Hand-over after the visit to the harbour and reservoir contractor

They clear debris and do light work under water with divers, and want to keep people out. They need a tethered underwater robot with two manipulator arms, driven from the bank. We expect to build 12 a year. It is a premium product: reliability counts before price.

What it must do:
- Work at 30 m in fresh and sea water, often murky. Sealed units to IP68.
- Run from their surface console: 400 V DC, 10 A at most, 3,750 W for the robot. Their 10 mm tether also carries the data.
- Fit a space 1,000 mm wide, 1,000 mm long and 800 mm high with the arms stowed and the tether off. No more than 110 kg in air, for their davit.
- Take 1,800 N upward on the main lifting point, and 450 N upward where a person grabs it on either side.
- Hold still in a 1 knot current from any side, and stay level whether the arms work ahead or are stowed.
- Float up by itself if power is lost.

Each arm:
- Reaches 500 mm from its shoulder and puts the hand at any angle in front of the robot.
- Carries 3 kg at full reach, on deck too, and lifts 6 kg of steel briefly under water.
- Grips pipe of 25 to 35 mm and objects up to 80 mm wide.
- Must not drop when power fails.

The pilot has to see both hands and all four sides, and find objects when the water is too dirty for a camera.

Their technicians want to lift the sealed electronics out from above while the robot stands on the ground.

## Design

## What 30 m, 3 kg and one knot ask for

- **Pressure:** 30 m of water is 0.3 MPa.
- **Current:** 1 knot is 0.51 m/s. On a 0.5 m² flank with a drag factor of 1.2 that is 0.5 × 1000 × 0.51² × 0.5 × 1.2 ≈ 78 N. On the diagonal the flank and the 0.58 × 0.54 m front show 0.57 m², or 89 N. Half the drag of 30 m of tether adds 23 N.
- **Arm on deck:** the grip point lies 568 mm from the shoulder, so 3 kg asks 3 × 9.81 × 0.568 = 16.7 N·m. The arm's own links add about as much again. I estimate 33 N·m in all.
- **Trim:** each arm weighs about 5 kg in water. Swinging both from abeam to straight ahead tips the robot with about 22 N·m.

## Layout choices

| Choice | Taken | Alternative | Why it loses |
|---|---|---|---|
| Hull | Flooded frame and skin, two sealed tubes | One sealed hull | A flat flank of 0.8 × 0.4 m would carry 96 kN |
| Level thrust | Four thrusters at 45° across the corners: 4 × 50 × 0.707 = 141 N ahead or abeam | Two ahead, two abeam | 100 N each way from the same four motors |
| Upright thrust | Four in side wings, 431 mm apart in length: 4 × 50 × 0.2155 = 43 N·m of pitch | Two amidships | They lift, but cannot hold pitch against the arms |
| Shoulder drive | Inside the hull, only its shaft comes out | Outside the side plate | Half width 252.4 + 58 + 148.3 + 50 = 508.7 mm, so 1,017 mm overall |
| Main joints | Own sealed drive | Waterproof bus servo | 3.5 N·m continuous against 33 |

The wings set the width at 886 mm. Stowed, with the shoulder swing at 175°, the arms lie aft along the flanks beneath them, and the hands stay inside the wings' outer edge.

## One drive for four joints

Six axes set the hand's place and angle: shoulder pitch and swing, upper-arm roll, elbow, wrist roll and wrist bend.

| Axis | Needed with 3 kg in air | Rated / peak |
|---|---|---|
| J1, J2 | about 33 N·m | 35 / 50 |
| J3, J4 | about 12 N·m | 35 / 50 |
| J5, J6 | about 3.4 N·m | 3.5 / 12 |

J1 to J4 share one can, 80 mm across. J3 and J4 are oversized, which costs weight on the shoulder, but there is one drive to build, test and stock.

A frameless motor gives 0.42 × 120 × 0.72 = 36 N·m through a 120 to 1 strain wave set. At 2,000 rpm that is 100°/s. The brake holds 0.5 × 120 = 60 N·m.

A crossed roller bearing carries the arm. With the arm abeam, J1 sees about 46 N·m of tilt, or 2 × 46 / 0.042 = 2.2 kN on the rollers, against 8.36 kN. Torque leaves by a keyed 1 to 10 taper. On J2 and J4 the yoke's second leg runs on a pivot at the can's other end.

The wrist uses bought servos. A separate crossed roller bearing carries the hand, so the roll servo only turns it.

The grip servo drives two geared jaws at 2 to 1. Each presses with 2.5 × 2 × 0.95 / 2 / 0.045 = 53 N, which holds 3 kg at a friction of 0.28. Flat tips take plates; a vee behind them closes round pipe.

## Keeping 400 V and the computer dry

Two 6061 tubes of 190.5 mm bore lie side by side: power left, control right. At its thinnest the wall is 3.25 mm, so the hoop stress is 0.3 × 98.5 / 3.25 = 9 MPa. Buckling governs: 2.42 × 69,000 × (3.25 / 197)^2.5 / (0.92 × 1.72) = 3.7 MPa, 12 times the load.

The 3,600 W converter sits on a cold plate screwed to the wet rear cap. Continuous load is 8 × 11 A for thrusters, 2 × 21 A for arms and 4.6 A for control, at 24 V: 3,230 W. At peak together they would ask (8 × 18 + 2 × 34 + 4.6) × 24 = 5,200 W, so the controller must cap them; no such cap is shown yet.

Each can has two O-ring seals, a shaft seal rated for 5 bar, a vacuum test plug and three leak-sensing tapes.

## Floating level

Most of the foam lies high under the cover and twelve stainless plates lie low, so the robot rights itself. The plates stack on bolts 446 mm apart in length. Moving one shifts 0.6 × 9.81 × 0.446 = 2.6 N·m. As delivered it is level with the arms abeam, halfway between work and stowage; the wing thrusters hold the rest.

It must also float up with steel held fast: 3 kg in each hand, or 6 kg in one, weighs 5.2 kg in water. With foam only above the hatch and close under it, 1.8 kg of lift would be spare. So the lower block runs 30 mm further aft, and another is bonded under it, over the tubes. Together they add 4.7 litres, or 4.7 × 0.85 = 4.0 kg of lift, which makes 5.8 kg. Their middle lies 28 mm aft of the wing thrusters' middle, so they tip the robot by only 4.0 × 9.81 × 0.028 = 1.1 N·m. Sea water lifts about 2.6 kg more, 8.4 kg in all. With empty hands the wing thrusters hold this lift down.

## Twelve a year: materials and processes

No hard tooling pays at this volume.

| Family | Material | Process and what it asks |
|---|---|---|
| Decks, side plates | aluminium 6061-T6 | Cut from plate; decks tapped in their edges, side plates drilled; anodised |
| Curved skin | ABS | Vacuum formed; 1.2° draft, split where it would lock on its mould |
| Flat skin | ABS | Cut from flat sheet |
| Tunnels, ducts, wings, propellers | PA12 | Powder printed; wings in three bonded lengths |
| Tubes, caps, cans, lids | aluminium 6061-T6 | Turned; seal seats masked or held in tolerance |
| Output shafts, horns | stainless steel 316 | Turned; seal track and shaft taper ground |
| Brackets, yokes | aluminium 5052-H32 | Laser cut and folded; can brackets and wrist yokes 1.5 mm too wide, then shimmed |
| Hand body, fingers | PA12 | Powder printed |
| Jaw plates / pinion | 6061-T6 / stainless 316 | Laser cut with their teeth |
| Tube saddles | HDPE | Routed plate |
| Buoyancy | closed-cell foam | Routed slab |

Thruster pods, servos, strain wave gears, bearings, cameras, sonar, lamps and wet-mate connectors are bought.

## Cables that follow the joints

One cable per arm carries 24 V and CAN from can to can in outside loops, with a moulded tee at each can. The loop across J2 is 335 mm long, so it still bends on 30 mm or more when the arm is folded. A clamp on the rear deck keeps tether pull off its connector. For a dive, a grip on the tether is shackled to the middle lifting eye.

## Building it, and getting back in

Cans and housings are closed and vacuum-tested on the bench. The base deck and side plates are bolted up; the lower hull, the end decks and the panels follow. Shoulder cans and housings go in through the opening of the middle deck, which is screwed in as a hatch. Top cover, wings, lifting frame and arms follow.

For service the lifting frame, wings, cover, hatch and tube straps come off, and each housing, once unplugged, lifts straight up.

## Against the brief

The changes called for below before release are not yet in the model: it still has 50 N thrusters throughout, a narrow vee in the fingers, no zincs on the arms, and wrist and grip servos that do not hold without power.

| Target | Verdict |
|---|---|
| 1,000 × 1,000 × 800 mm | Met: 886 wide, about 861 long, 694 high |
| 110 kg | To be weighed: budget 90 kg, present estimate 100 |
| 30 m, IP68 | Tube wall has ample margin; whole robot to be tested |
| 400 V, 3,750 W | Met continuously: 3,230 / 0.96 = 3,365 W; peaks wait for the cap. Data runs by power-line modem: whether their console has its counterpart must be asked |
| 1,800 N hoist | To be tested. Middle deck: 1,800 × 492 / 4 / 1,998 mm³ = 111 MPa |
| 450 N at a handle | To be tested. Bar about 71 MPa; printed wing and its bonds unproved |
| 1 knot | Abeam to be tested: 141 N against 78 + 23 = 101. Missed on the diagonals, where two thrusters push 100 N against 89 + 23 = 112; both before tunnel losses. Each level thruster must push at least 56 N plus those losses |
| Level, hands empty | To be tested: about 23 N·m. Each wing thruster also spends 14 N on holding the spare lift down, 21 N in sea water, which leaves (50 − 14) × 4 × 0.2155 = 31 N·m, or 25 in sea water |
| Level, 3 kg in both hands at full reach | Missed: each load adds about 21 N·m. Carry them near the hull. Before release each wing thruster must push at least (23 + 2 × 21) / (4 × 0.2155) = 75 N, and in sea water 8 N more to hold down the 8.4 − 5.2 = 3.2 kg of lift that the loads leave. That costs weight and about 11 × (83 / 50)^1.5 = 24 A each, so the level thrusters must give way to stay within 3,750 W, and their hold at 1 knot has to be checked again; or the contractor must agree to carry loads near the hull only |
| Floats up, hands empty | To be tested: estimate 5.8 kg spare in fresh water |
| Floats up, loads held fast | To be tested: 3 kg of steel in each hand, or 6 kg in one, weighs 5.2 kg in water, which leaves an estimated 5.8 − 5.2 = 0.6 kg spare in fresh water. That is 1.4% of the 42 litres of foam, so its shrinkage at 30 m has to be worked out first |
| Reach 500 mm, any hand angle | Reach met: 577 mm to the tips. Angles within joint ranges, to be tested |
| 3 kg at full reach | To be tested: 33 of 35 N·m, and 3.4 of 3.5 at the wrist |
| 6 kg briefly | To be tested: uses peak torque, and needs good friction on flat pads |
| Pipe 25–35, objects 80 mm | Pipe met: vee for 20 to 40. 80 mm missed on round objects: the tips open past 100, but then slant by 33° or more and push the object out below a friction of 0.65, where the grip counts on 0.28. Before release the fingers need a wider vee |
| No drop without power | Missed at wrist and grip, which have no brakes; met at J1 to J4. Before release both need servos that hold without power; the arm's torques then have to be worked out again, and whatever they, the arms' zincs and stronger thrusters add to the weight in water beyond the 0.6 kg of lift left over needs more foam |
| Sight of hands, sides, murk | Tilting bow camera, four side cameras, sonar; view to be tested |
| Electronics out from above | Met, after wings, cover and hatch come off: housings 366 mm long over their caps, opening 477 mm |
| Premium: reliability before price | Not costed. Reliability isn't shown: drives, seals and cable loops need an endurance run |

At 100 kg a snatch of 2 g is 1.96 kN, over the 1,800 N asked. So the main lifting point is rated for the full 110 kg, and on each robot it is proof-loaded to twice that, 2.2 kN. The middle deck then sees 2,200 × 492 / 4 / 1,998 = 135 MPa against a yield of 240. The six M5 screws nearest the post see 2,200 / 6 / 14.2 = 26 MPa in shear, the post's M12 screw 2,200 / 84.3 = 26 MPa and the post itself, round its thread, 2,200 / 172 = 13 MPa. The eye is bought with a rating of 340 kg.

One more weak spot: the arms carry no zinc anodes, so in sea water they rely on their anodising and need rinsing. Before release each arm needs zincs in metal contact with its cans.

design.py (build123d, millimetres) builds the pieces and their assembly, and ends with product, the parts list, where each made piece names the folder of its shop programs. Its other words: bodies: what moves as one, the first standing still; joins: how the copies of a body hold; joints: a tree, each at 0 in the pose drawn; couples: gears, screws, belts and cables; cables: drawn only; order: each copy with the way it comes from, and how far; show: about six seconds of the product at work; yearly: how many are made in a year; spec: the ratings, loads, sizes and flows of such a product; drives: what moves each axis; tools: tool points with their payload; balances: it walks, flies, swims or balances; tolerances: datums, sizes and fits that matter, by piece. Part 1 of 6:

FILE: design.py
"""ROVINS-V4: a tethered underwater work robot with eight thrusters and two six-axis arms."""
import functools
import math
from collections import namedtuple

from build123d import *


SIDES = (1, -1)
PITCH = {3: 0.5, 4: 0.7, 5: 0.8, 6: 1, 8: 1.25, 10: 1.5, 12: 1.75, 16: 1.5, 30: 0.75, 32: 1.5, 56: 0.75}
CLEAR = {3: 3.4, 4: 4.5, 5: 5.5, 6: 6.6, 8: 9, 12: 13}
PILOT, INSERT_D = 3, 5.6  # for the 3.9 tapping screws in the wings, and the flanged M4 inserts in the panels

# ---- Frame
FRAME_X = 246  # inner faces of the side plates
PLATE_T, BASE_T, DECK_T = 6.35, 12.7, 9.53
BASE_Z, BASE_Y = 66, (-228, 254)
DECK_Z, DECK_Y = 440, {"bow": (-335, -245), "middle": (-195, 150), "stern": (232, 345)}  # the middle deck lifts out as a hatch
BASE_TOP, DECK_TOP, PLATE_X = BASE_Z + BASE_T, DECK_Z + DECK_T, FRAME_X + PLATE_T
BASE_SCREW_Y, DECK_SCREW_Y = (-205, -55, 20, 190), {"bow": (-320, -260), "middle": (-175, -120, -55, 20, 130), "stern": (250, 330)}
NOSE_SCREW_X = (-140, -60, 60, 140)
BAR_W, CLEAT_W, BAR_T = 38.1, 25.4, 12.7
BAR_ROW, BAR_END, CLEAT_END = 9, 11, 7  # screw lines either side of a bar's middle
STANDOFF_D, STANDOFF_L = 15.875, 35
ANODE_AT, ANODE_D, ANODE_T = [(s * 110, 308) for s in SIDES], 50, 14  # under the tether's slot, where a hand reaches them

# ---- Skin: outlines are corners (y, z, radius)
WALL, SEAM_GAP, SKIN_R, TUB_R = 4, 0.5, 14, 10
HULL_X = PLATE_X + STANDOFF_L + WALL
SWELL = 0.3  # room for a formed wall that comes out thick
DRAFT = 0.021  # 1.2 degrees on the walls of the formed panels
HULL_SIDE = [(-385, 176), (-402, 432, 20), (-366, 528, 20), (-280, 556, 400), (-110, 585, 900), (110, 602, 600), (290, 565, 400),
             (434, 513, 17), (402, 443, 20), (402, 400, 20), (430, 378, 17), (330, 176)]
TUB_SIDE = [(-390.2, 320), (-379.4, 157, 16), (-240, BASE_Z - WALL, 30), (268, BASE_Z - WALL, 16), (302, 112, 60), (344, 320)]
TUB_X, TUB_TOP = 266, 300
TUB_RIM = [(-60, TUB_TOP), (60, 245), (170, 245), (195, 208), (360, 208)]
BOW_SEAM, BOW_LOW, WAIST_SEAM, STERN_SEAM, STERN_LOW = -326, 297, 422, 315, 196
BOW_TAB_W = 22  # the front panel reaches round the foremost flank screw
TUB_SEAM, TUB_SEAM_W, TUB_SEAM_DEPTH = (40, 102), 1.587, 1  # (y, z) of the seams round the tub's stern; they are routed in one shell
CAP_SEAM = 335  # the overhanging end of the top cover is formed apart
FLANK_EDGE = [(171, 204, 6), (166, 229, 6), (48, 234, 30), (-70, 288, 30)]
LIP_Y, LIP_SECTION = (62, 168), [(0, 244), (-4, 244), (-4, 234), (-19, 213), (-16, 210), (0, 231)]  # the facet that turns in under that edge: (x, z) from the panel's inner face
TETHER_SLOT = (350, 55)
DOME_Z, DOME_HOLE, LAMP_X, LAMP_Z, LAMP_HOLE = 379, 107, 205, 403, 54
BOW_PORT_Z, STERN_PORT_Z, FLANK_PORT = 482, 480, (25, 554)
PORT_HOLE, PORT_FLOOR, PORT_FLANGE, PORT_GASKET = 32.5, -371, 47, 2
SONAR_Z, SONAR_OPENING, CHIN_FLAT = 193, (128, 66), (130, 7)
BROW_SCREW, CHEEK_SCREW = (148, 507), (214, 314)  # (x, z) on the bow
CROWN_SCREW_X, CROWN_SCREW_Z, CHIN_SCREW = 238, (561.5, 577.5), (118, 104)  # they close inserts that take fittings
STERN_SCREW_X, STERN_BAR_Z = (-182, -148, 148, 182), 222
FLANK_SCREWS = [(-312, 352), (-104, 310), (228, 220)]  # (y, z)
CAP_SCREW = (348, 433)
HATCH_T, HATCH_SIZE, HATCH_TAB = WALL, (360, 148), (197, 38)  # the rear duct panel
SHOULDER_HOLE, SHOULDER_COVER, SHOULDER_COVER_T = 108, 130, 2
FOOT_AT, FOOT_D, FOOT_FLOOR = [(s * 228, y) for s in SIDES for y in (-168, 236)], 50, 14
BUMPER_AT, BUMPER_D, BUMPER_H = [(s * x, y) for s in SIDES for x, y in ((222, 55), (135, 125))] + [(0, 125)], 25.4, 24
DRAIN_AT, DRAIN_D = [(s * 105, y) for s in SIDES for y in (10, 187)], 25  # the hull floods and drains through them
BELLY_SIZE, BELLY_Y, BELLY_T = (424, 176), -150, 56
BELLY_SCREWS = [(s * 140, BELLY_Y + k * 50) for s in SIDES for k in SIDES]
BELLY_PIN = (-220, 23)  # (y, z) of a small hole in each of its ends

# ---- Thrusters
TUNNEL_Z, TUNNEL_BORE, LINER_D, FLANGE_T = 308, 92, 97, 3
DUCT_X, DUCT_Y = 185, {"bow": -309, "stern": 303}  # the tunnels cut the corners at 45 degrees through these points
DUCT_D, DUCT_L, SOCKET_L, SPIDER_T, PYLON, PYLON_SCREW = 103, 56, 8, 8, (18, 42), 14
POD_D, POD_L, POD_PCD, POD_LEAD = 56, 80, 32, 6.5
POD_SOCKET, POD_PLUG = (10, 23, 29), (12.5, 45)  # diameter, and radii from the pod's axis; the plug lies in the lee of a strut
PROP_D, PROP_PITCH, PROP_HUB, PROP_L, PROP_SEAT = 88, 76, 20, 16, 12  # about 50 N for 0.55 N m at 3000 rpm
POD_SHAFT, PROP_BORE, PROP_FLATS = 10, 8, 6

# ---- Wings
POD_X, POD_Y, POD_Z = 346, (-298, 133), 400
WING_Z, WING_TIP, WING_WAIST, WING_R = (382, 416), 443, 378, 8
WING_PLAN = [(HULL_X - 20, -362), (WING_TIP, -364, 60), (WING_TIP, -234, 50), (WING_WAIST, -215, 20), (WING_WAIST, 48, 20), (WING_TIP, 66, 50),
             (WING_TIP, 205, 80), (325, 342, 40), (HULL_X - 20, 346)]
WING_JOINTS = (-192, 42)  # printed in three lengths and bonded at the feet of the bridge
BRIDGE = [(-204, 398), (-176, 437, 20), (26, 437, 20), (54, 398)]
LUGS, LUG_W, LUG_T = [(-212, 433), (61, 433), (-78, 356), (301, 354)], 28, 11
HANDLE_Y, HANDLE_Z, HANDLE_X, HANDLE_L, HANDLE_D, HANDLE_SLOT = -76, 413, 371, 168, 15.875, (204, 26)
HANDLE_BLOCK, HANDLE_WALL = (28, 20, HANDLE_SLOT[1] - 0.5), 1.5  # the blocks bear on the slot
FINGER_ROOM, FINGER_ROOM_R = (36, 130), 14  # behind the handle
RING_D, RING_Z, RING_KEY, RING_SCREW = 102, (365, 421), (62, 38), 12
RIM_SCREW, RIM_PILOT = 2.2, 1.7  # the tapping screws of a wing duct's rim

# ---- Lifting gear
POST_AT, POST_D = [(s * 190, y) for s in SIDES for y in (-306, 131)], 12.7
MID_POST_Y, MID_POST_D = -88, 19.05
LIFT_Z, LIFT_T, LIFT_BAR, LIFT_EDGE = 610, 4.76, 14, 0.4  # hands and slings meet the frame, so its edges are broken

# ---- Closed-cell foam of 150 kg/m3 high, and weights low: it rights itself, and floats with 6 kg of steel in its hands
# It is trimmed level with the arms abeam, halfway between work and stowage, and the wing thrusters hold the rest. For a long job at either end the weights are restacked.
FOAM_T, LOWER_T, INNER_T, CROWN_T, RIDGE_T, FLANK_T, FOAM_R = 80, 86, 36, 30, 20, 30, 15
FOAM_END, FOAM_NECK = 120, 208
UPPER_FOAM = [(30, -262), (30, -334), (166, -334), (166, -280), (243, -280), (243, FOAM_END)]  # the left half of each plan
LOWER_FOAM = [(30, -262), (30, -310), (135, -310), (135, -246), (232, -246), (232, 30)]
INNER_FOAM = [(232, -185), (232, 30)]  # under the lower block, between the bow tunnels and over the saddle straps
CROWN_FOAM = [(243, -220), (243, -10), (FOAM_NECK, -10), (FOAM_NECK, FOAM_END)]  # the leads of the flank cameras lie beside it
RIDGE_FOAM = [(FOAM_NECK, -70), (FOAM_NECK, FOAM_END)]
FLANK_FOAM = [(-377, 366), (-60, 366), (-60, 574), (-110, 570), (-280, 542), (-346, 519), (-383, 434)]  # (y, z), outside each side plate
FOAM_ROD_AT = [(s * x, y) for s in SIDES for x, y in ((150, -140), (175, -35))]
TRIM_SIZE, TRIM_X, TRIM_Y, TRIM_BOLT, TRIM_STACK = (180, 38.1, 12.7), 145, (-208, 238), 60, 4  # a stack takes up to six
TRIM_AT = [(s * TRIM_X, y) for y in TRIM_Y for s in SIDES]  # the first place stays empty, against the weight of the power housing

# ---- Pressure housings
TUBE_X, TUBE_Z, TUBE_Y = 116, 195, (-165, 185)
TUBE_D, TUBE_BORE, TUBE_LAND, TUBE_L = 203.2, 190.5, 192, TUBE_Y[1] - TUBE_Y[0]
CAP_FLANGE, CAP_WALL, CAP_SPIGOT, CAP_HOLLOW, CAP_SCREW_Z = 8, 12, 28, 164, 7
CAP_D, JACK_R = 209, 99.2  # two M4 screws, turned into the flange, bear on the tube's end and push the cap off
CAP_ANODE_AT, CAP_ANODE_D, CAP_ANODE_T = (0, -58), 40, 10  # the saddles insulate the housings, so each cap has its own zinc
TUBE_MOUTH, MOUTH_L = 193.6, 10.5  # the O-rings pass the screw holes unsqueezed
TUBE_WAIST = (197, 92, TUBE_L - 92)  # turned down between the saddles to save weight: diameter, from, to
CAP_GROOVES, CAP_PORT_R, CAP_PORT_ANGLES = (14, 21), 62, (-15, 27, 69, 111, 153, 195)
SADDLE_Y, SADDLE_T, SADDLE_X, SADDLE_BOLT, STRAP_EAR = (-90, 110), 19.05, 241, 229, 51
TRAY_T, TRAY_LOW, TRAY_L, TRAY_W, TRAY_TONGUE = 3.04, -53, 305, 152.4, 96
TRAY_SCREW_X, TRAY_SCREW_Z = (-38, -14, 14, 38), -29
COLD_H, COLD_T, COLD_FOOT = 31.75, 16, 10  # the power tray is a cold plate, which leads the heat into the wet cap
GUIDE_D, GUIDE_BORE, GUIDE_T, GUIDE_SHELF, GUIDE_SCREW = TUBE_BORE - 0.7, 172, 6, (7.5, 100, 5), 40  # each tray slides in, and rests, on a plastic ring and two runners
RUNNER_W, RUNNER_H, RUNNER_LIP = 4, 12, 5.5
MODULES = {  # along the tray, across it, length, width, height
    "Converter": (92, 0, 120, 124, 46), "Thruster fuse": (167, 40, 22, 60, 18), "Thruster controller": (208, 40, 52, 64, 18), "Tether modem": (272, -56, 56, 38, 16),
    "Fuse block": (44, 28, 24, 90, 22), "Logic supply": (44, -46, 24, 54, 18), "Computer": (110, 0, 100, 110, 34), "Flight controller": (200, 0, 48, 82, 20),
    "Ethernet switch": (268, 42, 64, 56, 16), "Video encoder": (268, -38, 64, 66, 22)}
POWER_BOARD, POWER_BOARD_AT, POWER_BOARD_HOLES, BOARD_T, BOARD_POST = (64, 104), (272, 22), (56, 96), 1.6, 6
INLET_SOCKETS, ARM_SOCKET, LINK_SOCKET, SIGNAL_SOCKETS, PROBE_SOCKET = ((-24.3, -2), (-10, -2)), (22, 35), (5, -17), ((28, 0), (12, 17)), (0, 17)  # on the power board
ARM_CAN_SOCKET = (SIGNAL_SOCKETS[0][0], 17)  # one for each arm, either side of the link's
ARM_FUSE_X, SWITCH_AT, HEAT_PAD = -17.3, (3, 35), (20, 22)  # each arm's fuse and switches; a soft pad under them leads their heat into the tray
PROBE_D, PROBE_T = 8, 2  # a leak probe lies low in each housing
FAN_S, FAN_T, FAN_PITCH, FAN_FLANGE, FAN_BORE, FAN_HUB = 80, 25, 71.5, 4, 76.4, 35  # an 80 x 25 axial fan
EARTH_AT, LUG_THICK = (28, 14), 0.8  # on an end cap

# ---- Bow camera and lamps
NOSE_Y = DECK_Y["bow"][0] - PLATE_T  # front face of the plate that carries them
EYE_D, EYE_BORE, EYE_L, EYE_BACK, EYE_PCD, EYE_MOUNT = 104, 74, 43, 12, 96, 56
DOME_D, DOME_WALL, DOME_FLANGE, DOME_FLANGE_T, DOME_SEAT, DOME_RING_T = 82, 3, 89, 4, 1.5, 8
TILT_Z, TILT_RANGE, CAMERA_SIZE, CRADLE_Z, CRADLE_T, EYE_LEAD = 38, (-45, 60), (38, 12), 9, 3, 22  # the camera tilts down to the hands
LAMP_D, LAMP_L, LAMP_SCREW = 44, 48, 13
SONAR_SIZE, SONAR_FACE, SONAR_SCREWS = (122, 124, 60), -379, [(s * 35, y) for s in SIDES for y in (-325, -275)]
SONAR_FOOT, SONAR_BRACKET_W = [(s * 28, -205) for s in SIDES], 96

# ---- Bought strain wave set, size 20, and crossed roller bearing
GEAR_OD = 70  # circular spline outer diameter, h7
GEAR_W = 7.5  # circular spline width
GEAR_PCD = 62  # its bolt circle
GEAR_N = 12  # its screws
GEAR_HOLE = 3.5  # their holes
GEAR_L = 33.5  # length over all
GEAR_PD = 50.8  # pitch diameter of the teeth
GEAR_BOSS = 32  # output boss diameter
GEAR_BORE = 16  # output boss bore, H7
GEAR_BPCD = 24  # output bolt circle
GEAR_BN = 8  # output screws
GEAR_BHOLE = 3.5  # output screw holes
GEAR_P = 4.7  # how far the input hub stands above the circular spline
GEAR_HUB = 20.9  # input hub diameter
GEAR_SHAFT = 9  # motor shaft bore, H7
GEAR_KEY = 3  # keyway width
GEAR_KH = 1.4  # keyway depth in the hub
GEAR_SET = 3  # set screws in the hub, two at 90 degrees
ROLLER_D = 30  # bore
ROLLER_OD = 55  # outer diameter
ROLLER_B = 10  # width
ROLLER_PITCH = 42.1  # rollers' circle
ROLLER_ROLLER = 3.8  # roller diameter, about

# ---- Joint can: z along its axis
CAN_D, CAN_BORE, FLANGE_D, RIM_D, BOX_D, BOX_FLATS, BOX_BORE = 80, 74, 100, 90, 46, 42, 28
LID_TOP, LID_SEAT, BOSS_TOP, BOSS_D, BASE_SEAT, BASE_FACE, BOX_END, BOX_FLOOR, PORT_Z = 57, 49, 62, 44, -52, -58, -92, -79.5, -74
LID_PCD, BASE_PCD, HORN_PCD = 90, 81, 29
LID_RING = (52, 74, 3)  # the recess round the boss: diameters and depth
SHAFT_D, HORN_D, HORN_FLANGE, HORN_TOP, HORN_T = 17, 28, 36, 87, 7
HORN_NECK, HORN_NECK_L = 24, 3  # under the flange, where drills and taps run out; the hub below it bears the taper beside the keyway
TAPER, TAPER_Z, KEY_W, KEY_L, KEY_FLOOR = 0.1, 63, 4, 16, 5.8  # drawn up by its M8 screw, the taper of 1 to 10 holds 67 N m; a key DIN 6885 clocks it
HORN_WASHER_D, HORN_WASHER_T, HORN_WASHER_Z, HORN_HEAD_HOLE = 20, 3.04, 83.5, 14
ROLLER_Z, GEAR_RATIO, GEAR_OUT, GEAR_CUP_T = 37, 120, 31, 7 * 0.012 * GEAR_PD
GEAR_SEAT, HUB_END = GEAR_OUT - GEAR_L + GEAR_W + GEAR_P, GEAR_OUT - GEAR_L
OUTER_NUT, INNER_NUT, CUP_WASHER_T = (45, 56, 5), (ROLLER_D, 40, 4.5), 1.9  # the ring nuts' bore, outside and thickness
SET_Z = HUB_END + GEAR_P / 2
GEAR_BACK = GEAR_SEAT - GEAR_W
STATOR_D, STATOR_BORE, ROTOR_D, ROTOR_BORE, STACK_Z, STACK_L, WINDING_L = 50, 35, 33.8, 26, -28, 14, 4
BALL_D, BALL_OD, BALL_B, BALL_Z = 10, 19, 5, (-9, -35)
MOTOR_END, MOTOR_CAP_T, LEAD_R, LEAD_BUSH = -36.6, 2.4, 23.5, 7  # the end windings have 0.9 of air or more all round
MOTOR_PILOT, MOTOR_PILOT_L = 56, 3.2  # the cap's spigot centres the lower bearing to 0.02
BRAKE_D, BRAKE_L, BRAKE_PCD, BRAKE_SHAFT, SPACER_L, DRIVER_D = 44, 10, 37, 8, 3, 66
BRAKE_Z, MOTOR_BACK, PILOT_TOP = -37, MOTOR_END - MOTOR_CAP_T, MOTOR_END + MOTOR_PILOT_L  # the brake lies in a recess of the cap
DRIVER_Z = BRAKE_Z - BRAKE_L - SPACER_L
ROD_D, ROD_TOP, ROD_END, ROD_BUSH_L, FLAT = 3, 36.5, -45, 3, 0.5
MAGNET_D, MAGNET_L, MAGNET_Z, HOLDER_D, HOLDER_L = 6, 2.5, DRIVER_Z + 2.1, 8, 6  # 1 over the angle sensor's case, for about 60 mT
# Three rings of water-sensing tape lie lowest however the can stands: behind the shaft seal and bearing, 0.5 off the can's bore, and at the mouth of the cable well.
TAPE_W, TAPE_T, GEAR_WELL = 5, 1.5, OUTER_NUT[1] + 0.2
TAPES = {"Seal leak probe": (GEAR_WELL - 2 * TAPE_T, GEAR_SEAT + 0.6), "Bore leak probe": (GEAR_OD, MOTOR_END + 0.8), "Well leak probe": (BOX_BORE - 2 * TAPE_T, -66)}  # inside diameter, z
TAPE_ANGLE, TAPE_HOLE_Z, TAPE_FLAT = 225, 19, CAN_BORE / 2 - 1  # the first is threaded through a hole in the lid's skirt, and its lead runs down a flat

# ---- Arms
BRACKET_T, BRACKET_W, BRACKET_REACH, BRACKET_LIP, SHOULDER_T, ELBOW_T = 4.76, 60, 56.5, 27, 6.35, 7.94  # the yokes stay elastic at their drives' peak
YOKE_W, YOKE_WINDOW, SHOULDER_REACH, ELBOW_REACH, BUSH_FLANGE, PIVOT_GAP = 44, 24, 78, 69, 1, 1
SHIM_T = 1.52  # the forks are folded this much too wide, and each gets the gauge of shim that fills it
YOKE_LOW = BOX_END - PIVOT_GAP - BUSH_FLANGE
CAN_TO_CAN = HORN_TOP + BRACKET_T + BRACKET_REACH
SHOULDER = (FRAME_X - LID_TOP + CAN_TO_CAN, -305, 201)  # where J1 and J2 cross
UPPER_ARM = SHOULDER_REACH - BASE_FACE + CAN_TO_CAN
ARM_LEAD = (-250, 135)  # (y, z) where the arm's cable leaves the hull
Servo = namedtuple("Servo", "length width height axis horn pcd screws idler")  # axis: from the end; horn: its height; pcd and screws: of the horn
ROLL_SERVO, WRIST_SERVO, GRIP_SERVO = Servo(64, 33, 60, 16, 5.5, 18, 4, False), Servo(64, 33, 60, 16, 5.5, 18, 4, True), Servo(58.5, 33.5, 46, 13.75, 4, 12, 4, False)
TILT_SERVO = Servo(23, 12, 22, 6, 4, 8, 2, False)
ROLL_BEARING, ROLL_HUB_D, ROLL_HUB_T, ROLL_SHOULDER = (25, 41, 8), 29, 3, 36  # it carries the hand, and the servo only turns it
ROLL_HOUSING_W, ROLL_HOUSING_T, ROLL_COVER_T, ROLL_SPACER_T, ROLL_BOLT = 48, 12.7, 1.9, 4.76, 16
ROLL_STRAP_T, ROLL_STRAP_W, ROLL_STRAP_WAIST, ROLL_STRAP_END, ROLL_STRAP_SCREW = 7.94, 40, 22, 18, (12, 8)
ROLL_BEARING_X = ELBOW_REACH + ROLL_SERVO.height + ROLL_SERVO.horn + 0.5 + ROLL_HUB_T
WRIST_T, WRIST_W, WRIST_REACH = 4.76, 28, 25
FOREARM = ROLL_BEARING_X + ROLL_BEARING[2] + ROLL_SPACER_T + WRIST_T + WRIST_REACH
HAND_X, HAND_W = (15.5, 62), 52  # the hand's z points down
JAW_X, JAW_Z, JAW_MODULE, JAW_TEETH, JAW_T, JAW_L, JAW_W, CHEEK_PLATE_T = 58, 16, 1.5, 32, 7.94, 54, 40, 3.04
JAW_R, JAW_BACKLASH, JAW_GAP, JAW_PLAY, JAW_PIN, JAW_LUG = JAW_MODULE * JAW_TEETH / 2, 0.5, 0.5, 0.25, (5, 50), 7
JAW_PIN_SEAT = JAW_PIN[0] - 0.02  # reamed under size: only the press fit keeps the pin (m6) in
PINION_TEETH, PINION_PIN, PINION_MESH = 16, (4, 12), 5  # with the jaws shut it meets the driven jaw's fifth tooth
GRIP_RATIO = JAW_TEETH / PINION_TEETH
PAD_L, PAD_T, VEE_L, VEE_ANGLES = 14, 2, 16, (45, -20)  # flat tips, and behind them a vee that closes round a pipe of 20 to 40
POSE = {1: (13, 22, -6, -2, 10, 8, 6), -1: (12, 12, 1, 0, 0, 10, 6)}
RANGES = ((-45, 135), (0, 175), (-90, 90), (-100, 100), (-160, 160), (-90, 90), (0, 55))  # kept by the controller

# ---- Wet-mate connectors, cables and tether
Connector = namedtuple("Connector", "thread flats coupling plug_d reach")  # the coupling thread has a pitch of 1; reach: of the plug's end from the wall
SMALL, LARGE = Connector(10, 15, 12, 15, 34), Connector(16, 22, 18, 22, 44)
GLAND_THREAD, GLAND_L, COUPLING_Z, LEAD_D, TRUNK_D, TETHER_D = 8, 18, (6, 14), 6, 8, 10
TEE_Z, TEE_L, TEE_D = 25, 36, 12  # the moulded branch of an arm's cable
LEAD_HOLE, TRUNK_HOLE, TETHER_HOLE, POD_HOLE = 16, 28, 26, 13.5  # each lets its cable's plug through
FLOAT_D, FLOAT_L, FLOAT_PITCH, GRIP_STATION = 28, 40, 44, 7
TETHER_Y, CLAMP_SIZE, CLAMP_FLANGE, CLAMP_GAP = 288, (36, 15.5, 70), (60, 10), 1.5  # the clamp that relieves the connector
CLAMP_BOLT, CLAMP_ROWS, CLAMP_FOOT, CLAMP_RIBS, CLAMP_MOUTH = 11, (19, 42), 24, range(4, 50, 6), 20

UP, DOWN = Vector(0, 0, 1), Vector(0, 0, -1)
ON_BASE = (Align.CENTER, Align.CENTER, Align.MIN)
Bore = namedtuple("Bore", "at along d depth kind")


# ---------------------------------------------------------------- sketches and features
def outline(corners):
    """A face through corners (x, y) or (x, y, radius)."""
    with BuildSketch() as face:
        with BuildLine():
            Polyline(*[c[:2] for c in corners], close=True)
        make_face()
        for c in corners:
            if len(c) > 2:
                fillet(face.vertices().sort_by_distance((c[0], c[1], 0))[0], c[2])
    return face.sketch


def oval(a, b):
    """Four arcs close to an ellipse with half-axes a and b."""
    c = math.hypot(a, b) * (a - b)
    small, large = (a * a + b * b - c) / (2 * a), (a * a + b * b + c) / (2 * b)
    way = Vector(a - small, large - b).normalized()
    x, y = a - small + small * way.X, small * way.Y
    with BuildSketch() as face:
        with BuildLine():
            for k in SIDES:
                ThreePointArc((k * x, -k * y), (k * a, 0), (k * x, k * y))
                ThreePointArc((k * x, k * y), (0, k * b), (-k * x, k * y))
        make_face()
    return face.sketch


def chamfered(profile):
    """The (radius, z) corners of a turned profile given as (diameter, z) or (diameter, z, chamfer)."""
    points, corners = [Vector(p[0] / 2, p[1]) for p in profile], []
    for k, p in enumerate(points):
        if len(profile[k]) > 2:
            corners += [p + (q - p).normalized() * profile[k][2] for q in (points[k - 1], points[(k + 1) % len(points)])]
        else:
            corners.append(p)
    return [(p.X, p.Y) for p in corners]


def turned(profile):
    """Revolves a profile about Z into the open part."""
    revolve(Plane.XZ * outline(chamfered(profile)), Axis.Z)


def groove(d, root, z0, z1):
    return [(d, z0), (root, z0), (root, z1), (d, z1)]


def around(pcd, count, z, start=0):
    return [Vector(pcd / 2, 0, z).rotate(Axis.Z, start + 360 * k / count) for k in range(count)]


def bores(points, along, d, depth, kind="through"):
    """kind: through, blind, flat (a counterbore), ream, tap (through) or thread (blind)."""
    return [Bore(Vector(p), Vector(along).normalized(), d, depth, kind) for p in points]


def seat(at, normal):
    return Plane(Vector(at), z_dir=Vector(normal)).location


def drill(holes):
    """Cuts holes into the open part; threads are plain, and blind ones end in their tap drill."""
    for d, depth, kind in dict.fromkeys(h[2:] for h in holes):
        core, deep = (d - PITCH[d], depth + 2 * PITCH[d]) if kind == "thread" else (d, depth)
        start = -2 if kind == "through" else -0.5 if kind in ("tap", "ream") else 0
        tip = 0.3 * core * (kind in ("thread", "blind"))
        shape = [(0, start), (d / 2, start), (d / 2, depth - start)] + [(core / 2, depth), (core / 2, deep)] * (kind == "thread") + [(0, deep + tip - start)]
        tool = Solid.revolve((Plane.XZ * outline(shape)).face(), 360, Axis.Z)
        add([seat(h.at, h.along) * tool for h in holes if h[2:] == (d, depth, kind)], mode=Mode.SUBTRACT)


def keep(x=(-600, 600), y=(-600, 600), z=(-100, 800), mode=Mode.INTERSECT):
    """Trims the open part to a box."""
    with Locations((x[0], y[0], z[0])):
        return Box(x[1] - x[0], y[1] - y[0], z[1] - z[0], align=Align.MIN, mode=mode)


def spot(frame, x=0, y=0, z=0):
    return (frame * Pos(x, y, z)).position


def aim(frame, x=0, y=0, z=0):
    return (spot(frame, x, y, z) - frame.position).normalized()


def facet(k, x, z, lift=0, corners=HULL_SIDE):
    """The frame on edge k of the hull's side outline at height z: Z outward, Y uphill."""
    (y0, z0), (y1, z1) = corners[k][:2], corners[k + 1][:2]
    normal = Vector(0, z0 - z1, y1 - y0).normalized()
    return Plane((x, y0 + (y1 - y0) * (z - z0) / (z1 - z0), z), x_dir=(1 if normal.Y < 0 else -1, 0, 0), z_dir=normal).location * Pos(0, 0, lift)


def into(frames, d, depth, kind="through"):
    """Holes along -Z of each frame."""
    return [Bore(f.position, aim(f, z=-1), d, depth, kind) for f in frames]


CHEEK, BROW, CROWN, OVERHANG, WAIST, TRANSOM = 0, 1, 3, 7, 8, 10  # edges of HULL_SIDE


# ---------------------------------------------------------------- skin
# The flank of each formed panel: a point on it, and how it leans with y and with z.
COVER_FLANK = ((HULL_X, 0, LUGS[0][1] + 6), 0, DRAFT)
BOW_FLANK = ((HULL_X - 0.7, BOW_SEAM, WAIST_SEAM), -DRAFT, 0.012)
CAP_FLANK = ((HULL_X, CAP_SCREW[0] + 6, CAP_SCREW[1] + 6), DRAFT, DRAFT)
STERN_FLANK = ((HULL_X, STERN_SEAM, 0), DRAFT, 0)
TUB_FLANK = ((TUB_X, 0, TUB_TOP), 0, -DRAFT)


def on_flank(flank, side, y, z):
    (x0, y0, z0), by_y, by_z = flank
    return Plane((side * (x0 - by_y * (y - y0) - by_z * (z - z0)), y, z), x_dir=(-by_y, side, 0), z_dir=(side, by_y, by_z)).location


@functools.cache
def skin(flank, inset=0):
    """The hull's outer body between two leaning flanks, or the room inside its wall."""
    corners, radius = (TUB_SIDE, TUB_R) if flank == TUB_FLANK else (HULL_SIDE, SKIN_R)
    with BuildPart() as body:
        with BuildSketch(Plane.YZ):
            add(outline(corners))
            if inset:
                offset(amount=-inset, kind=Kind.INTERSECTION)
        extrude(amount=HULL_X + 30, both=True)
        for side in SIDES:
            split(bisect_by=Plane(on_flank(flank, side, 0, 0)).offset(-inset), keep=Keep.BOTTOM)
        flanks = body.faces().sort_by(Axis.X)
        fillet([e for f in (flanks[0], flanks[-1]) for e in f.edges() if abs(e.center().Z - corners[0][1]) > 2 * WALL], radius - inset)
        if flank == BOW_FLANK:  # the scoop in which the bow port stands upright
            scoop = outline([(0, -inset), (28 + 0.52 * inset, -inset, 6 + inset), (56.6 + 1.22 * inset, 40), (0, 40)])
            add(BOW_PORT * Solid.revolve((Plane.XZ * scoop).face(), 360, Axis.Z), mode=Mode.SUBTRACT)
            fillet(body.edges(Select.NEW), WALL + 1 - inset)
        if flank == TUB_FLANK:  # the flat on the chin, under the sonar
            half = CHIN_FLAT[0] / 2 + 0.2 * inset
            chin = Plane((0, *TUB_SIDE[1][:2]), x_dir=(1, 0, 0), z_dir=(0, -0.83, -0.56)).offset(-CHIN_FLAT[1] - inset).location
            extrude(chin * (Plane.XZ * outline([(-half - 50, 20), (-half, 0, 10 + inset), (half, 0, 10 + inset), (half + 50, 20)])), 60, both=True, mode=Mode.SUBTRACT)
    return body.part


def shell(flank):
    add(skin(flank))
    add(skin(flank, WALL), mode=Mode.SUBTRACT)


def tunnel(side, end):
    """The frame of a tunnel's duct: Z along the tunnel toward the flank, X up."""
    return Plane((side * DUCT_X, DUCT_Y[end], TUNNEL_Z), x_dir=UP, z_dir=(side, 1 if end == "bow" else -1, 0)).location


def mouth(side, end, face):
    """Where a tunnel meets a face: the frame there (X the way in which it leans outward), and the secant of its slant."""
    duct, normal = tunnel(side, end), aim(face, z=1)
    way = aim(duct, z=1) * math.copysign(1, aim(duct, z=1).dot(normal))
    at = duct.position + way * ((face.position - duct.position).dot(normal) / way.dot(normal))
    return Plane(at, x_dir=way - normal * way.dot(normal), z_dir=normal).location, 1 / way.dot(normal)


def passage(side, end, face, thickness):
    """The opening by which a liner passes a wall, lying on the wall's outer face."""
    frame, secant = mouth(side, end, face)
    drift, r = thickness * math.sqrt(secant ** 2 - 1) / 2, LINER_D / 2 + 1
    return frame * Pos(-drift, 0, 0) * oval(r * secant + drift, r)


def flange_size(secant):
    return TUNNEL_BORE / 2 * secant + 14, TUNNEL_BORE / 2 + 11


def flange_screws(side, end, face):
    frame, secant = mouth(side, end, face)
    a, b = flange_size(secant)
    return [frame * Pos(x, y, 0) for x, y in ((a + 1, 0), (0, b + 1), (-a - 1, 0), (0, -b - 1))]


def upright(side, x):
    return Plane((side * x, 0, 0), x_dir=(0, side, 0), z_dir=(side, 0, 0)).location


def bow_plane(y):
    return Plane((0, y, 0), x_dir=(1, 0, 0), z_dir=(0, -1, 0))


BOW_FACE, HATCH, HATCH_FACE = facet(CHEEK, 0, TUNNEL_Z, SWELL), facet(TRANSOM, 0, TUNNEL_Z), facet(TRANSOM, 0, TUNNEL_Z, HATCH_T)
TUB_SETBACK = WALL + 0.3 + SWELL  # of the tub's bow behind the liners' flanges
BOW_PORT, STERN_PORT = seat((0, PORT_FLOOR, BOW_PORT_Z), (0, -1, 0)), facet(OVERHANG, 0, STERN_PORT_Z)
FLANK_PORTS = [on_flank(COVER_FLANK, s, *FLANK_PORT) for s in SIDES]
BROW_SEATS = [facet(BROW, s * BROW_SCREW[0], BROW_SCREW[1]) for s in SIDES]
CHEEK_SEATS = [facet(CHEEK, s * CHEEK_SCREW[0], CHEEK_SCREW[1]) for s in SIDES]
CROWN_SEATS = [facet(CROWN, s * CROWN_SCREW_X, z) for s in SIDES for z in CROWN_SCREW_Z]
CHIN = TUB_SIDE[2:0:-1]
CHIN_SEATS = [facet(0, s * CHIN_SCREW[0], CHIN_SCREW[1], corners=CHIN) for s in SIDES]
BOW_TAB_SEATS = [on_flank(BOW_FLANK, s, *FLANK_SCREWS[0]) for s in SIDES]
WAIST_BAR, TRANSOM_BAR = facet(WAIST, 0, WAIST_SEAM, -WALL), facet(TRANSOM, 0, STERN_BAR_Z, -WALL)
CAP_SEATS = [WAIST_BAR * Pos(x, BAR_ROW, WALL) for x in STERN_SCREW_X]
STERN_SEATS = [WAIST_BAR * Pos(0, -BAR_ROW, WALL), *[TRANSOM_BAR * Pos(x, -BAR_ROW, WALL) for x in (0, *STERN_SCREW_X)]]
HATCH_SEATS = [HATCH * Pos(s * HATCH_TAB[0], k * HATCH_TAB[1], 0) for s in SIDES for k in SIDES]
BOW_FLANGE_SEATS = [f for s in SIDES for f in flange_screws(s, "bow", BOW_FACE)]
SHOULDER_COVERS = [on_flank(TUB_FLANK, s, *SHOULDER[1:]) for s in SIDES]
COVER_SCREWS = around(SHOULDER_COVER - 11, 3, 0, 90)


def bow_openings():
    with BuildSketch() as openings:
        with Locations((0, DOME_Z)):
            Circle(DOME_HOLE / 2)
        with Locations(*[(s * LAMP_X, LAMP_Z) for s in SIDES]):
            Circle(LAMP_HOLE / 2)
        with Locations((0, BOW_PORT_Z)):
            Circle(PORT_HOLE / 2)
        add(bow_notches(0))
    return openings.sketch


def bow_notches(depth):
    """The tunnels' way through a wall of the bow, seen from ahead."""
    x = mouth(1, "bow", BOW_FACE * Pos(0, 0, -depth - WALL / 2))[0].position.X
    return [Pos(s * x, TUNNEL_Z) * oval(LINER_D / 2 * math.sqrt(2) + 4.6, LINER_D / 2 + 1.6) for s in SIDES]


FRONT_PANEL_HOLES = (into(BROW_SEATS + CHEEK_SEATS, CLEAR[5], WALL) + into(BOW_TAB_SEATS, CLEAR[6], WALL)
                     + into([f for f in BOW_FLANGE_SEATS if f.position.Z > BOW_LOW], INSERT_D, WALL))
BOW_TAB_END = FLANK_SCREWS[0][0] + BOW_TAB_W / 2


def bow_offcut():
    """Seen from the flank: what is cut from the front panel behind the seam, round its tab."""
    seam, z, half, back = BOW_SEAM - SEAM_GAP, FLANK_SCREWS[0][1], BOW_TAB_W / 2, BOW_TAB_END + 14
    return outline([(seam, BOW_LOW - 20), (back, BOW_LOW - 20), (back, 580), (seam, 580), (seam, z + half, 6), (BOW_TAB_END, z + half, half - 0.5), (BOW_TAB_END, z - half, half - 0.5),
                    (seam, z - half, 6)])


def make_front_panel():
    with BuildPart() as panel:
        shell(BOW_FLANK)
        keep(y=(-500, BOW_TAB_END + 1), z=(BOW_LOW, 700))
        extrude(Plane.YZ * bow_offcut(), HULL_X + 10, both=True, mode=Mode.SUBTRACT)
        extrude(bow_plane(PORT_FLOOR + 2 * WALL) * bow_openings(), 60, dir=(0, -1, 0), mode=Mode.SUBTRACT)
        drill(FRONT_PANEL_HOLES)
    return panel.part


def cover_openings():
    with BuildSketch() as openings:
        with Locations((0, CAP_SEAM)):
            RectangleRounded(TETHER_SLOT[0], 2 * TETHER_SLOT[1], 15)
        with Locations(*POST_AT):
            Circle(POST_D / 2 + 1)
        with Locations((0, MID_POST_Y)):
            Circle(MID_POST_D / 2 + 1)
    return openings.sketch


TOP_COVER_HOLES = (into(FLANK_PORTS, PORT_HOLE, WALL) + into(CROWN_SEATS, INSERT_D, WALL)
                   + [h for s in SIDES for h in bores([(s * HULL_X, y, z) for y, z in LUGS[:2]], (-s, 0, 0), CLEAR[6], WALL)])


def make_top_cover():
    with BuildPart() as cover:
        shell(COVER_FLANK)
        keep(y=(BOW_SEAM, CAP_SEAM), z=(WAIST_SEAM + SEAM_GAP, 700))
        extrude(Plane.XY.offset(DECK_TOP) * cover_openings(), 200, dir=UP, mode=Mode.SUBTRACT)
        drill(TOP_COVER_HOLES)
    return cover.part


STERN_CAP_HOLES = (into([STERN_PORT], PORT_HOLE, WALL) + into(CAP_SEATS, CLEAR[5], WALL)
                   + [h for s in SIDES for h in bores([(s * HULL_X, *CAP_SCREW)], (-s, 0, 0), CLEAR[6], WALL)])


def make_stern_cap():
    with BuildPart() as cap:
        shell(CAP_FLANK)
        keep(y=(CAP_SEAM + SEAM_GAP, 500), z=(WAIST_SEAM + SEAM_GAP, 700))
        drill(STERN_CAP_HOLES)
    return cap.part


def stern_opening():
    """Behind the rear duct panel, seen from astern."""
    return Pos(0, TUNNEL_Z) * outline([(s * (HATCH_SIZE[0] / 2 - 2), k * 63, 10) for s, k in ((1, 1), (-1, 1), (-1, -1), (1, -1))])


REAR_PANEL_HOLES = into(STERN_SEATS, CLEAR[5], WALL) + into(HATCH_SEATS, INSERT_D, WALL)


def make_rear_panel():
    with BuildPart() as panel:
        shell(STERN_FLANK)
        keep(y=(STERN_SEAM + SEAM_GAP, 500), z=(STERN_LOW, WAIST_SEAM))
        extrude(bow_plane(STERN_SEAM) * stern_opening(), 150, dir=(0, 1, 0), mode=Mode.SUBTRACT)
        drill(REAR_PANEL_HOLES)
    return panel.part


HATCH_HOLES = (into([HATCH.inverse() * f * Pos(0, 0, HATCH_T) for f in HATCH_SEATS], CLEAR[4], HATCH_T)
               + into([HATCH.inverse() * f for s in SIDES for f in flange_screws(s, "stern", HATCH_FACE)], INSERT_D, HATCH_T))


def make_rear_duct_panel():
    with BuildPart() as panel:
        with BuildSketch():
            RectangleRounded(*HATCH_SIZE, 5)
            with Locations(*[(0, k * HATCH_TAB[1]) for k in SIDES]):
                RectangleRounded(2 * HATCH_TAB[0] + 20, 24, 6)
        extrude(amount=HATCH_T)
        for side in SIDES:
            extrude(HATCH.inverse() * passage(side, "stern", HATCH_FACE, HATCH_T), HATCH_T, dir=DOWN, mode=Mode.SUBTRACT)
        drill(HATCH_HOLES)
    return panel.part


# Side panels and side plates are drawn flat: their x is the hull's y, their y its z.
FLANK = upright(1, HULL_X)
SIDE_PANEL_HOLES = (bores([(y, z, WALL) for y, z in FLANK_SCREWS[1:] + LUGS[2:]], DOWN, CLEAR[6], WALL)
                    + bores([(y, POD_Z + POD_LEAD, WALL) for y in POD_Y], DOWN, POD_HOLE + 0.5, WALL)
                    + bores([(f.position.Y, f.position.Z, WALL) for end in DUCT_Y for f in flange_screws(1, end, FLANK)], DOWN, INSERT_D, WALL))


def make_side_panel():
    frame, secant = mouth(1, "bow", FLANK)
    z, half, end = FLANK_SCREWS[0][1], BOW_TAB_W / 2 + SEAM_GAP, BOW_TAB_END + SEAM_GAP  # the notch for the front panel's tab
    with BuildPart() as panel:
        with BuildSketch():
            add(outline([(BOW_SEAM, BOW_LOW - 2), (BOW_SEAM, z - half, 5.5), (end, z - half, half - 0.5), (end, z + half, half - 0.5), (BOW_SEAM, z + half, 5.5),
                         (BOW_SEAM, WAIST_SEAM), (STERN_SEAM, WAIST_SEAM), (STERN_SEAM, STERN_LOW), *FLANK_EDGE]))
            with Locations((frame.position.Y, TUNNEL_Z)):
                add(oval(flange_size(secant)[0] + 3, flange_size(secant)[1] + 6))
            for duct in DUCT_Y:
                add((FLANK.inverse() * passage(1, duct, FLANK, WALL)).face(), mode=Mode.SUBTRACT)
        extrude(amount=WALL, dir=UP)
        drill(SIDE_PANEL_HOLES)
    return panel.part


def make_side_panel_lip():  # it is bonded on, as the panel is cut flat
    with BuildPart() as lip:
        extrude(Plane.XZ * outline(LIP_SECTION), (LIP_Y[1] - LIP_Y[0]) / 2, both=True)
    return lip.part


def tub_side_openings():
    """Seen from the flank: the shoulder's hole and the tunnel's notch."""
    with BuildSketch() as openings:
        with Locations(SHOULDER[1:]):
            Circle(SHOULDER_HOLE / 2)
        add((FLANK.inverse() * Pos(HULL_X - TUB_X, 0, 0) * passage(1, "bow", upright(1, TUB_X), WALL + 2)).face())
    return openings.sketch


def tub_offcut():
    return outline([(TUB_RIM[0][0] - 44, TUB_TOP + 20), *[(*p, 10) for p in TUB_RIM[1:-1]], TUB_RIM[-1], (TUB_RIM[-1][0], TUB_TOP + 20)])


def tub_bow_openings():
    w, h = SONAR_OPENING[0] / 2, SONAR_OPENING[1] / 2
    with BuildSketch() as openings:
        add(bow_notches(TUB_SETBACK))
        with Locations(*[(f.position.X, TUB_TOP + 4.5) for f in BOW_FLANGE_SEATS if f.position.Z - TUB_TOP < 5 and f.position.Z > BOW_LOW]):  # for the heads of two inserts
            Circle(6.5)
        with Locations((0, SONAR_Z)):
            add(outline([(-w - 3, -h, 8), (w + 3, -h, 8), (w + 3, 4, 30), (w - 14, h, 14), (14 - w, h, 14), (-w - 3, 4, 30)]))
    return openings.sketch


TUB_BOW_SEATS = [f * Pos(0, 0, -TUB_SETBACK) for f in BOW_FLANGE_SEATS if f.position.Z < BOW_LOW]
COVER_SEATS, TUB_LEADS = [f * Pos(p) for f in SHOULDER_COVERS for p in COVER_SCREWS], [on_flank(TUB_FLANK, s, *ARM_LEAD) for s in SIDES]
TUB_HOLES = ([h for points, d in ((FOOT_AT, CLEAR[8]), (BUMPER_AT + BELLY_SCREWS, CLEAR[6]), (DRAIN_AT, DRAIN_D)) for h in bores([(*p, BASE_Z - WALL) for p in points], UP, d, WALL)]
             + into(TUB_BOW_SEATS + COVER_SEATS + CHIN_SEATS, INSERT_D, WALL) + into(TUB_LEADS, TRUNK_HOLE, WALL))
STERN_SEAM_FLOOR = 293.5  # y, as deep under the rounded stern as the others


def tub_seams(side):
    """The floor of a flank's seams: down from the rim, then aft."""
    y, z = TUB_SEAM
    return [spot(on_flank(TUB_FLANK, side, *p), z=-TUB_SEAM_DEPTH) for p in ((y, TUB_TOP - 40), (y, z), (STERN_SEAM_FLOOR, z))]


def make_lower_hull():
    with BuildPart() as tub:
        shell(TUB_FLANK)
        keep(z=(0, TUB_TOP))
        for sketch in (tub_side_openings(), tub_offcut()):
            extrude(Plane.YZ * sketch, HULL_X, both=True, mode=Mode.SUBTRACT)
        extrude(bow_plane(SONAR_FACE + 15) * tub_bow_openings(), 40, dir=(0, -1, 0), mode=Mode.SUBTRACT)
        seams = [(a, b, Vector(s, 0, 0)) for s in SIDES for a, b in zip(tub_seams(s), tub_seams(s)[1:])]
        for start, end, out in seams + [(*[Vector(s * TUB_X, STERN_SEAM_FLOOR, TUB_SEAM[1]) for s in SIDES], Vector(0, 1, 0))]:
            way = (end - start).normalized()
            with BuildSketch(Plane((start + end) / 2, x_dir=way, z_dir=out - way * out.dot(way))):
                SlotCenterToCenter((end - start).length, TUB_SEAM_W)
            extrude(amount=WALL, mode=Mode.SUBTRACT)
        drill(TUB_HOLES)
    return tub.part


SHOULDER_COVER_HOLES = bores([p + UP * SHOULDER_COVER_T for p in COVER_SCREWS], DOWN, CLEAR[4], SHOULDER_COVER_T)


def make_shoulder_cover():
    with BuildPart() as cover:
        with BuildSketch():
            Circle(SHOULDER_COVER / 2)
            Circle(HORN_FLANGE / 2 + 2, mode=Mode.SUBTRACT)
        extrude(amount=SHOULDER_COVER_T)
        drill(SHOULDER_COVER_HOLES)
    return cover.part


def foot_profile(d, height, screw, head):
    """A post with its screw sunk in from below."""
    return [(head, 0, 0.5), (d, 0, d / 16), (d, height, 0.5), (CLEAR[screw], height), (CLEAR[screw], height - FOOT_FLOOR), (head, height - FOOT_FLOOR)]


FOOT, BUMPER = foot_profile(FOOT_D, BASE_Z - WALL, 8, 17), foot_profile(BUMPER_D - 0.4, BUMPER_H, 6, 13)


def make_foot():
    with BuildPart() as foot:
        turned(FOOT)
    return foot.part


def make_bumper():
    with BuildPart() as bumper:
        turned(BUMPER)
    return bumper.part


BELLY_SINK, BELLY_R = BELLY_T - FOOT_FLOOR, 6
BELLY_HOLES = (bores([(x, y, 0) for x, y in BELLY_SCREWS], UP, 19, BELLY_SINK, "flat") + bores([(x, y, BELLY_T) for x, y in BELLY_SCREWS], DOWN, CLEAR[6], FOOT_FLOOR)
               + [h for s in SIDES for h in bores([(s * BELLY_SIZE[0] / 2, *BELLY_PIN)], (-s, 0, 0), 5, 20, "blind")])

def belly_plan():
    x, y0, y1, (fx, fy) = BELLY_SIZE[0] / 2, BELLY_Y - BELLY_SIZE[1] / 2, BELLY_Y + BELLY_SIZE[1] / 2, FOOT_AT[0]
    half = [(x, y0, 14), (x, fy - 34, 14), (fx - FOOT_D / 2 - 2, fy - 16, 14), (fx - FOOT_D / 2 - 2, fy + 16, 14), (x, fy + 34, 14), (x, y1, 30)]
    return outline(half + [(-a, b, r) for a, b, r in half[::-1]])


def make_belly_block():
    with BuildPart() as block:
        extrude(belly_plan(), BELLY_T, dir=UP)
        fillet(block.faces().sort_by(Axis.Z)[0].edges(), BELLY_R)
        drill(BELLY_HOLES)
    return block.part


# ---------------------------------------------------------------- tunnels and thrusters
def liner(side, end, face):
    """A length of tunnel from its duct's socket out to a face, with a flange there; drawn in the frame of its mouth."""
    frame, secant = mouth(side, end, face)
    duct = frame.inverse() * tunnel(side, end)
    way, reach = -duct.position.normalized(), duct.position.length
    start = Plane(duct.position + way * (DUCT_L / 2 - SOCKET_L + 0.3), z_dir=way)
    ears = [(frame.inverse() * f).position for f in flange_screws(side, end, face)]
    with BuildPart() as tube:
        with Locations(start.location):
            Cylinder(LINER_D / 2, reach + TUNNEL_BORE, align=ON_BASE)
        chamfer(tube.edges().filter_by(GeomType.CIRCLE).sort_by(Axis.Z)[0], 0.8)
        split(bisect_by=Plane.XY.offset(FLANGE_T / 2), keep=Keep.BOTTOM)
        with BuildSketch() as flange:
            Ellipse(*flange_size(secant))
            with Locations(*ears):
                Circle(6)
        extrude(amount=FLANGE_T)
        if face is BOW_FACE:  # a pad reaches back to the tub, and the rim clears the dome
            below = frame.inverse() * Pos(0, 0, BOW_LOW - SEAM_GAP - 100) * Box(600, 1200, 200, mode=Mode.PRIVATE)
            add(extrude(flange.sketch, TUB_SETBACK, dir=DOWN, mode=Mode.PRIVATE) & below)
            with Locations(frame.inverse() * seat((0, NOSE_Y - EYE_L, DOME_Z), (0, -1, 0))):
                Cylinder(DOME_HOLE / 2, 30, align=ON_BASE, mode=Mode.SUBTRACT)
        with Locations(start.location):
            Cylinder(TUNNEL_BORE / 2, reach + 2 * TUNNEL_BORE, align=ON_BASE, mode=Mode.SUBTRACT)
        drill([Bore(p + UP * FLANGE_T, DOWN, CLEAR[4], FLANGE_T + TUB_SETBACK * (face is BOW_FACE and spot(frame, *p).Z < BOW_LOW), "flat") for p in ears])
    return tube.part


def make_side_liner():
    return liner(1, "bow", FLANK)


def make_left_bow_liner():
    return liner(1, "bow", BOW_FACE)


def make_right_bow_liner():
    return liner(-1, "bow", BOW_FACE)


def make_left_stern_liner():
    return liner(1, "stern", HATCH_FACE)


def make_right_stern_liner():
    return liner(-1, "stern", HATCH_FACE)


POD_SCREWS = around(POD_PCD, 3, 0, 60)
POD_HOLES = bores(POD_SCREWS, UP, 3, 8, "thread")
POD_PORT = seat((POD_SOCKET[2], 0, POD_LEAD), (1, 0, 0))


def spider():
    """Three struts, the hub on which a pod's face (z = 0) is screwed, and the hole for its plug."""
    with Locations((0, 0, -SPIDER_T)):
        Cylinder(POD_PCD / 2 + 6, SPIDER_T, align=ON_BASE)
        with PolarLocations(TUNNEL_BORE / 4 + 0.5, 3):
            Box(TUNNEL_BORE / 2 + 1, 5, SPIDER_T, align=ON_BASE)
    drill(bores(POD_SCREWS, DOWN, CLEAR[3], SPIDER_T, "flat") + bores([(0, 0, 0)], DOWN, POD_SHAFT + 2, SPIDER_T, "flat")
          + bores([(TUNNEL_BORE / 2, 0, POD_LEAD)], (1, 0, 0), POD_HOLE, 22))


PYLON_H = DECK_Z - TUNNEL_Z
PYLON_SEATS = [seat((PYLON_H, k * PYLON_SCREW, (DUCT_L - PYLON[0]) / 2), (1, 0, 0)) for k in SIDES]


def make_tunnel_duct():
    end, socket = DUCT_L / 2, LINER_D + 0.6
    with BuildPart() as duct:
        turned([(TUNNEL_BORE, SOCKET_L - end), (socket, SOCKET_L - end), (socket, -end, 0.8), (DUCT_D, -end), (DUCT_D, end), (socket, end, 0.8),
                (socket, end - SOCKET_L), (TUNNEL_BORE, end - SOCKET_L)])
        with BuildSketch(Plane.XY.offset(end - PYLON[0])):
            with Locations((PYLON_H / 2, 0)):
                Rectangle(PYLON_H, PYLON[1])
            Circle(DUCT_D / 2 - 1, mode=Mode.SUBTRACT)
            with Locations(((PYLON_H + DUCT_D / 2) / 2 - 4, 0)):
                SlotOverall(50, 24, mode=Mode.SUBTRACT)
        extrude(amount=PYLON[0])
        keep(x=(PYLON_H - 9, PYLON_H), y=(-9, 9), z=(0, end - PYLON[0] + 3), mode=Mode.SUBTRACT)  # clears the screw of a lifting post
        spider()
        drill(into(PYLON_SEATS, 6, 10, "flat"))
    return duct.part


RING_SCREW_Z, RIM_T = sum(WING_Z) / 2, RING_Z[1] - WING_Z[1]
RIM_SCREWS = around((TUNNEL_BORE + RING_D) / 2, 4, 0)[1:]  # none over the plug


def make_wing_duct():
    """z = 0 is the pod's face, +X points at the hull."""
    low, high, under = RING_Z[0] - POD_Z, WING_Z[1] - POD_Z, WING_Z[0] - POD_Z
    with BuildPart() as duct:
        turned([(TUNNEL_BORE, low, 1), (RING_D - 3, low), (RING_D + 6, under - 4), (RING_D + 6, under), (RING_D, under), (RING_D, high, 0.5), (TUNNEL_BORE, high)])
        with BuildSketch(Plane.XY.offset(under)):
            with Locations((-RING_KEY[0] / 2, 0)):
                Rectangle(*RING_KEY)
            Circle(RING_D / 2 - 1, mode=Mode.SUBTRACT)
        extrude(amount=RING_SCREW_Z + 8 - WING_Z[0])
        spider()
        drill(bores([(-RING_KEY[0], k * RING_SCREW, RING_SCREW_Z - POD_Z) for k in SIDES], (1, 0, 0), PILOT, 11, "flat")
              + bores([p + UP * high for p in RIM_SCREWS], DOWN, RIM_PILOT, 8, "flat"))
    return duct.part


def make_duct_rim():
    with BuildPart() as rim:
        turned([(TUNNEL_BORE, 0), (RING_D + 3, 0), (RING_D + 3, RIM_T, 1), (TUNNEL_BORE, RIM_T, 0.4)])
        drill(bores(RIM_SCREWS, UP, RIM_SCREW + 0.3, RIM_T))
    return rim.part


def make_pod_motor():
    with BuildPart() as pod:
        revolve(Plane.XZ * outline([(POD_SHAFT / 2 + 0.1, 0), (POD_PCD / 2 + 6, 0), (POD_PCD / 2 + 6, 11), (POD_D / 2, 22), (POD_D / 2, POD_L, POD_D / 2 - 2), (0, POD_L), (0, 20), (POD_SHAFT / 2 + 0.1, 20)]), Axis.Z)
        with Locations(POD_PORT):
            Cylinder(POD_SOCKET[0] / 2, POD_SOCKET[2] - POD_PCD / 2 - 4, align=(Align.CENTER, Align.CENTER, Align.MAX))
        drill(POD_HOLES)
    return pod.part


def make_thruster_plug():
    """z = 0 lies on the end of the pod's socket."""
    (socket, mouth, floor), (d, end) = POD_SOCKET, POD_PLUG
    with BuildPart() as body:
        turned([(socket, mouth - floor), (d, mouth - floor, 0.4), (d, 4), (LEAD_D + 2, end - floor), (0, end - floor), (0, 0), (socket, 0)])
    return body.part


def make_pod_shaft():
    end = -PROP_SEAT - PROP_L
    with BuildPart() as shaft:
        turned([(0, 20), (POD_SHAFT, 20), (POD_SHAFT, -PROP_SEAT), (PROP_BORE, -PROP_SEAT), (PROP_BORE, end + 0.5), (5, end + 0.5), (5, end - 8, 0.5), (0, end - 8)])
        for k in SIDES:
            keep(x=sorted((k * PROP_FLATS / 2, k * PROP_BORE)), z=(end, -PROP_SEAT), mode=Mode.SUBTRACT)
    return shaft.part


def propeller(hand):
    with BuildPart() as prop:
        for turn in (0, 120, 240):
            sections = []
            for r, chord, thick in ((7, 14, 4), (18, 24, 3.2), (32, 33, 2.6), (PROP_D / 2 + 1, 30, 2.2)):
                slope = hand * math.degrees(math.atan(PROP_PITCH / (2 * math.pi * r)))
                with BuildSketch(Plane(Rot(0, 0, turn) * Plane.YZ.offset(r).location), mode=Mode.PRIVATE) as section:
                    RectangleRounded(chord, thick, 0.45 * thick, rotation=slope)
                sections.append(section.sketch)
            loft(sections)
        Cylinder(PROP_D / 2, 2 * PROP_L, mode=Mode.INTERSECT)
        Cylinder(PROP_HUB / 2, PROP_L)
        with BuildSketch():  # the bore has the shaft's two flats
            Circle(PROP_BORE / 2 + 0.15)
            Rectangle(PROP_FLATS + 0.3, PROP_HUB, mode=Mode.INTERSECT)
        extrude(amount=PROP_L, both=True, mode=Mode.SUBTRACT)
    return prop.part


def make_right_hand_propeller():
    return propeller(1)


def make_left_hand_propeller():
    return propeller(-1)


# ---------------------------------------------------------------- wings
HANDLE_BACK = HANDLE_X - HANDLE_BLOCK[1] / 2
HANDLE_SCREW = HANDLE_L / 2 + 7
RING_SEATS = [seat((POD_X + RING_KEY[0] + 4, y + k * RING_SCREW, RING_SCREW_Z), (1, 0, 0)) for y in POD_Y for k in SIDES]
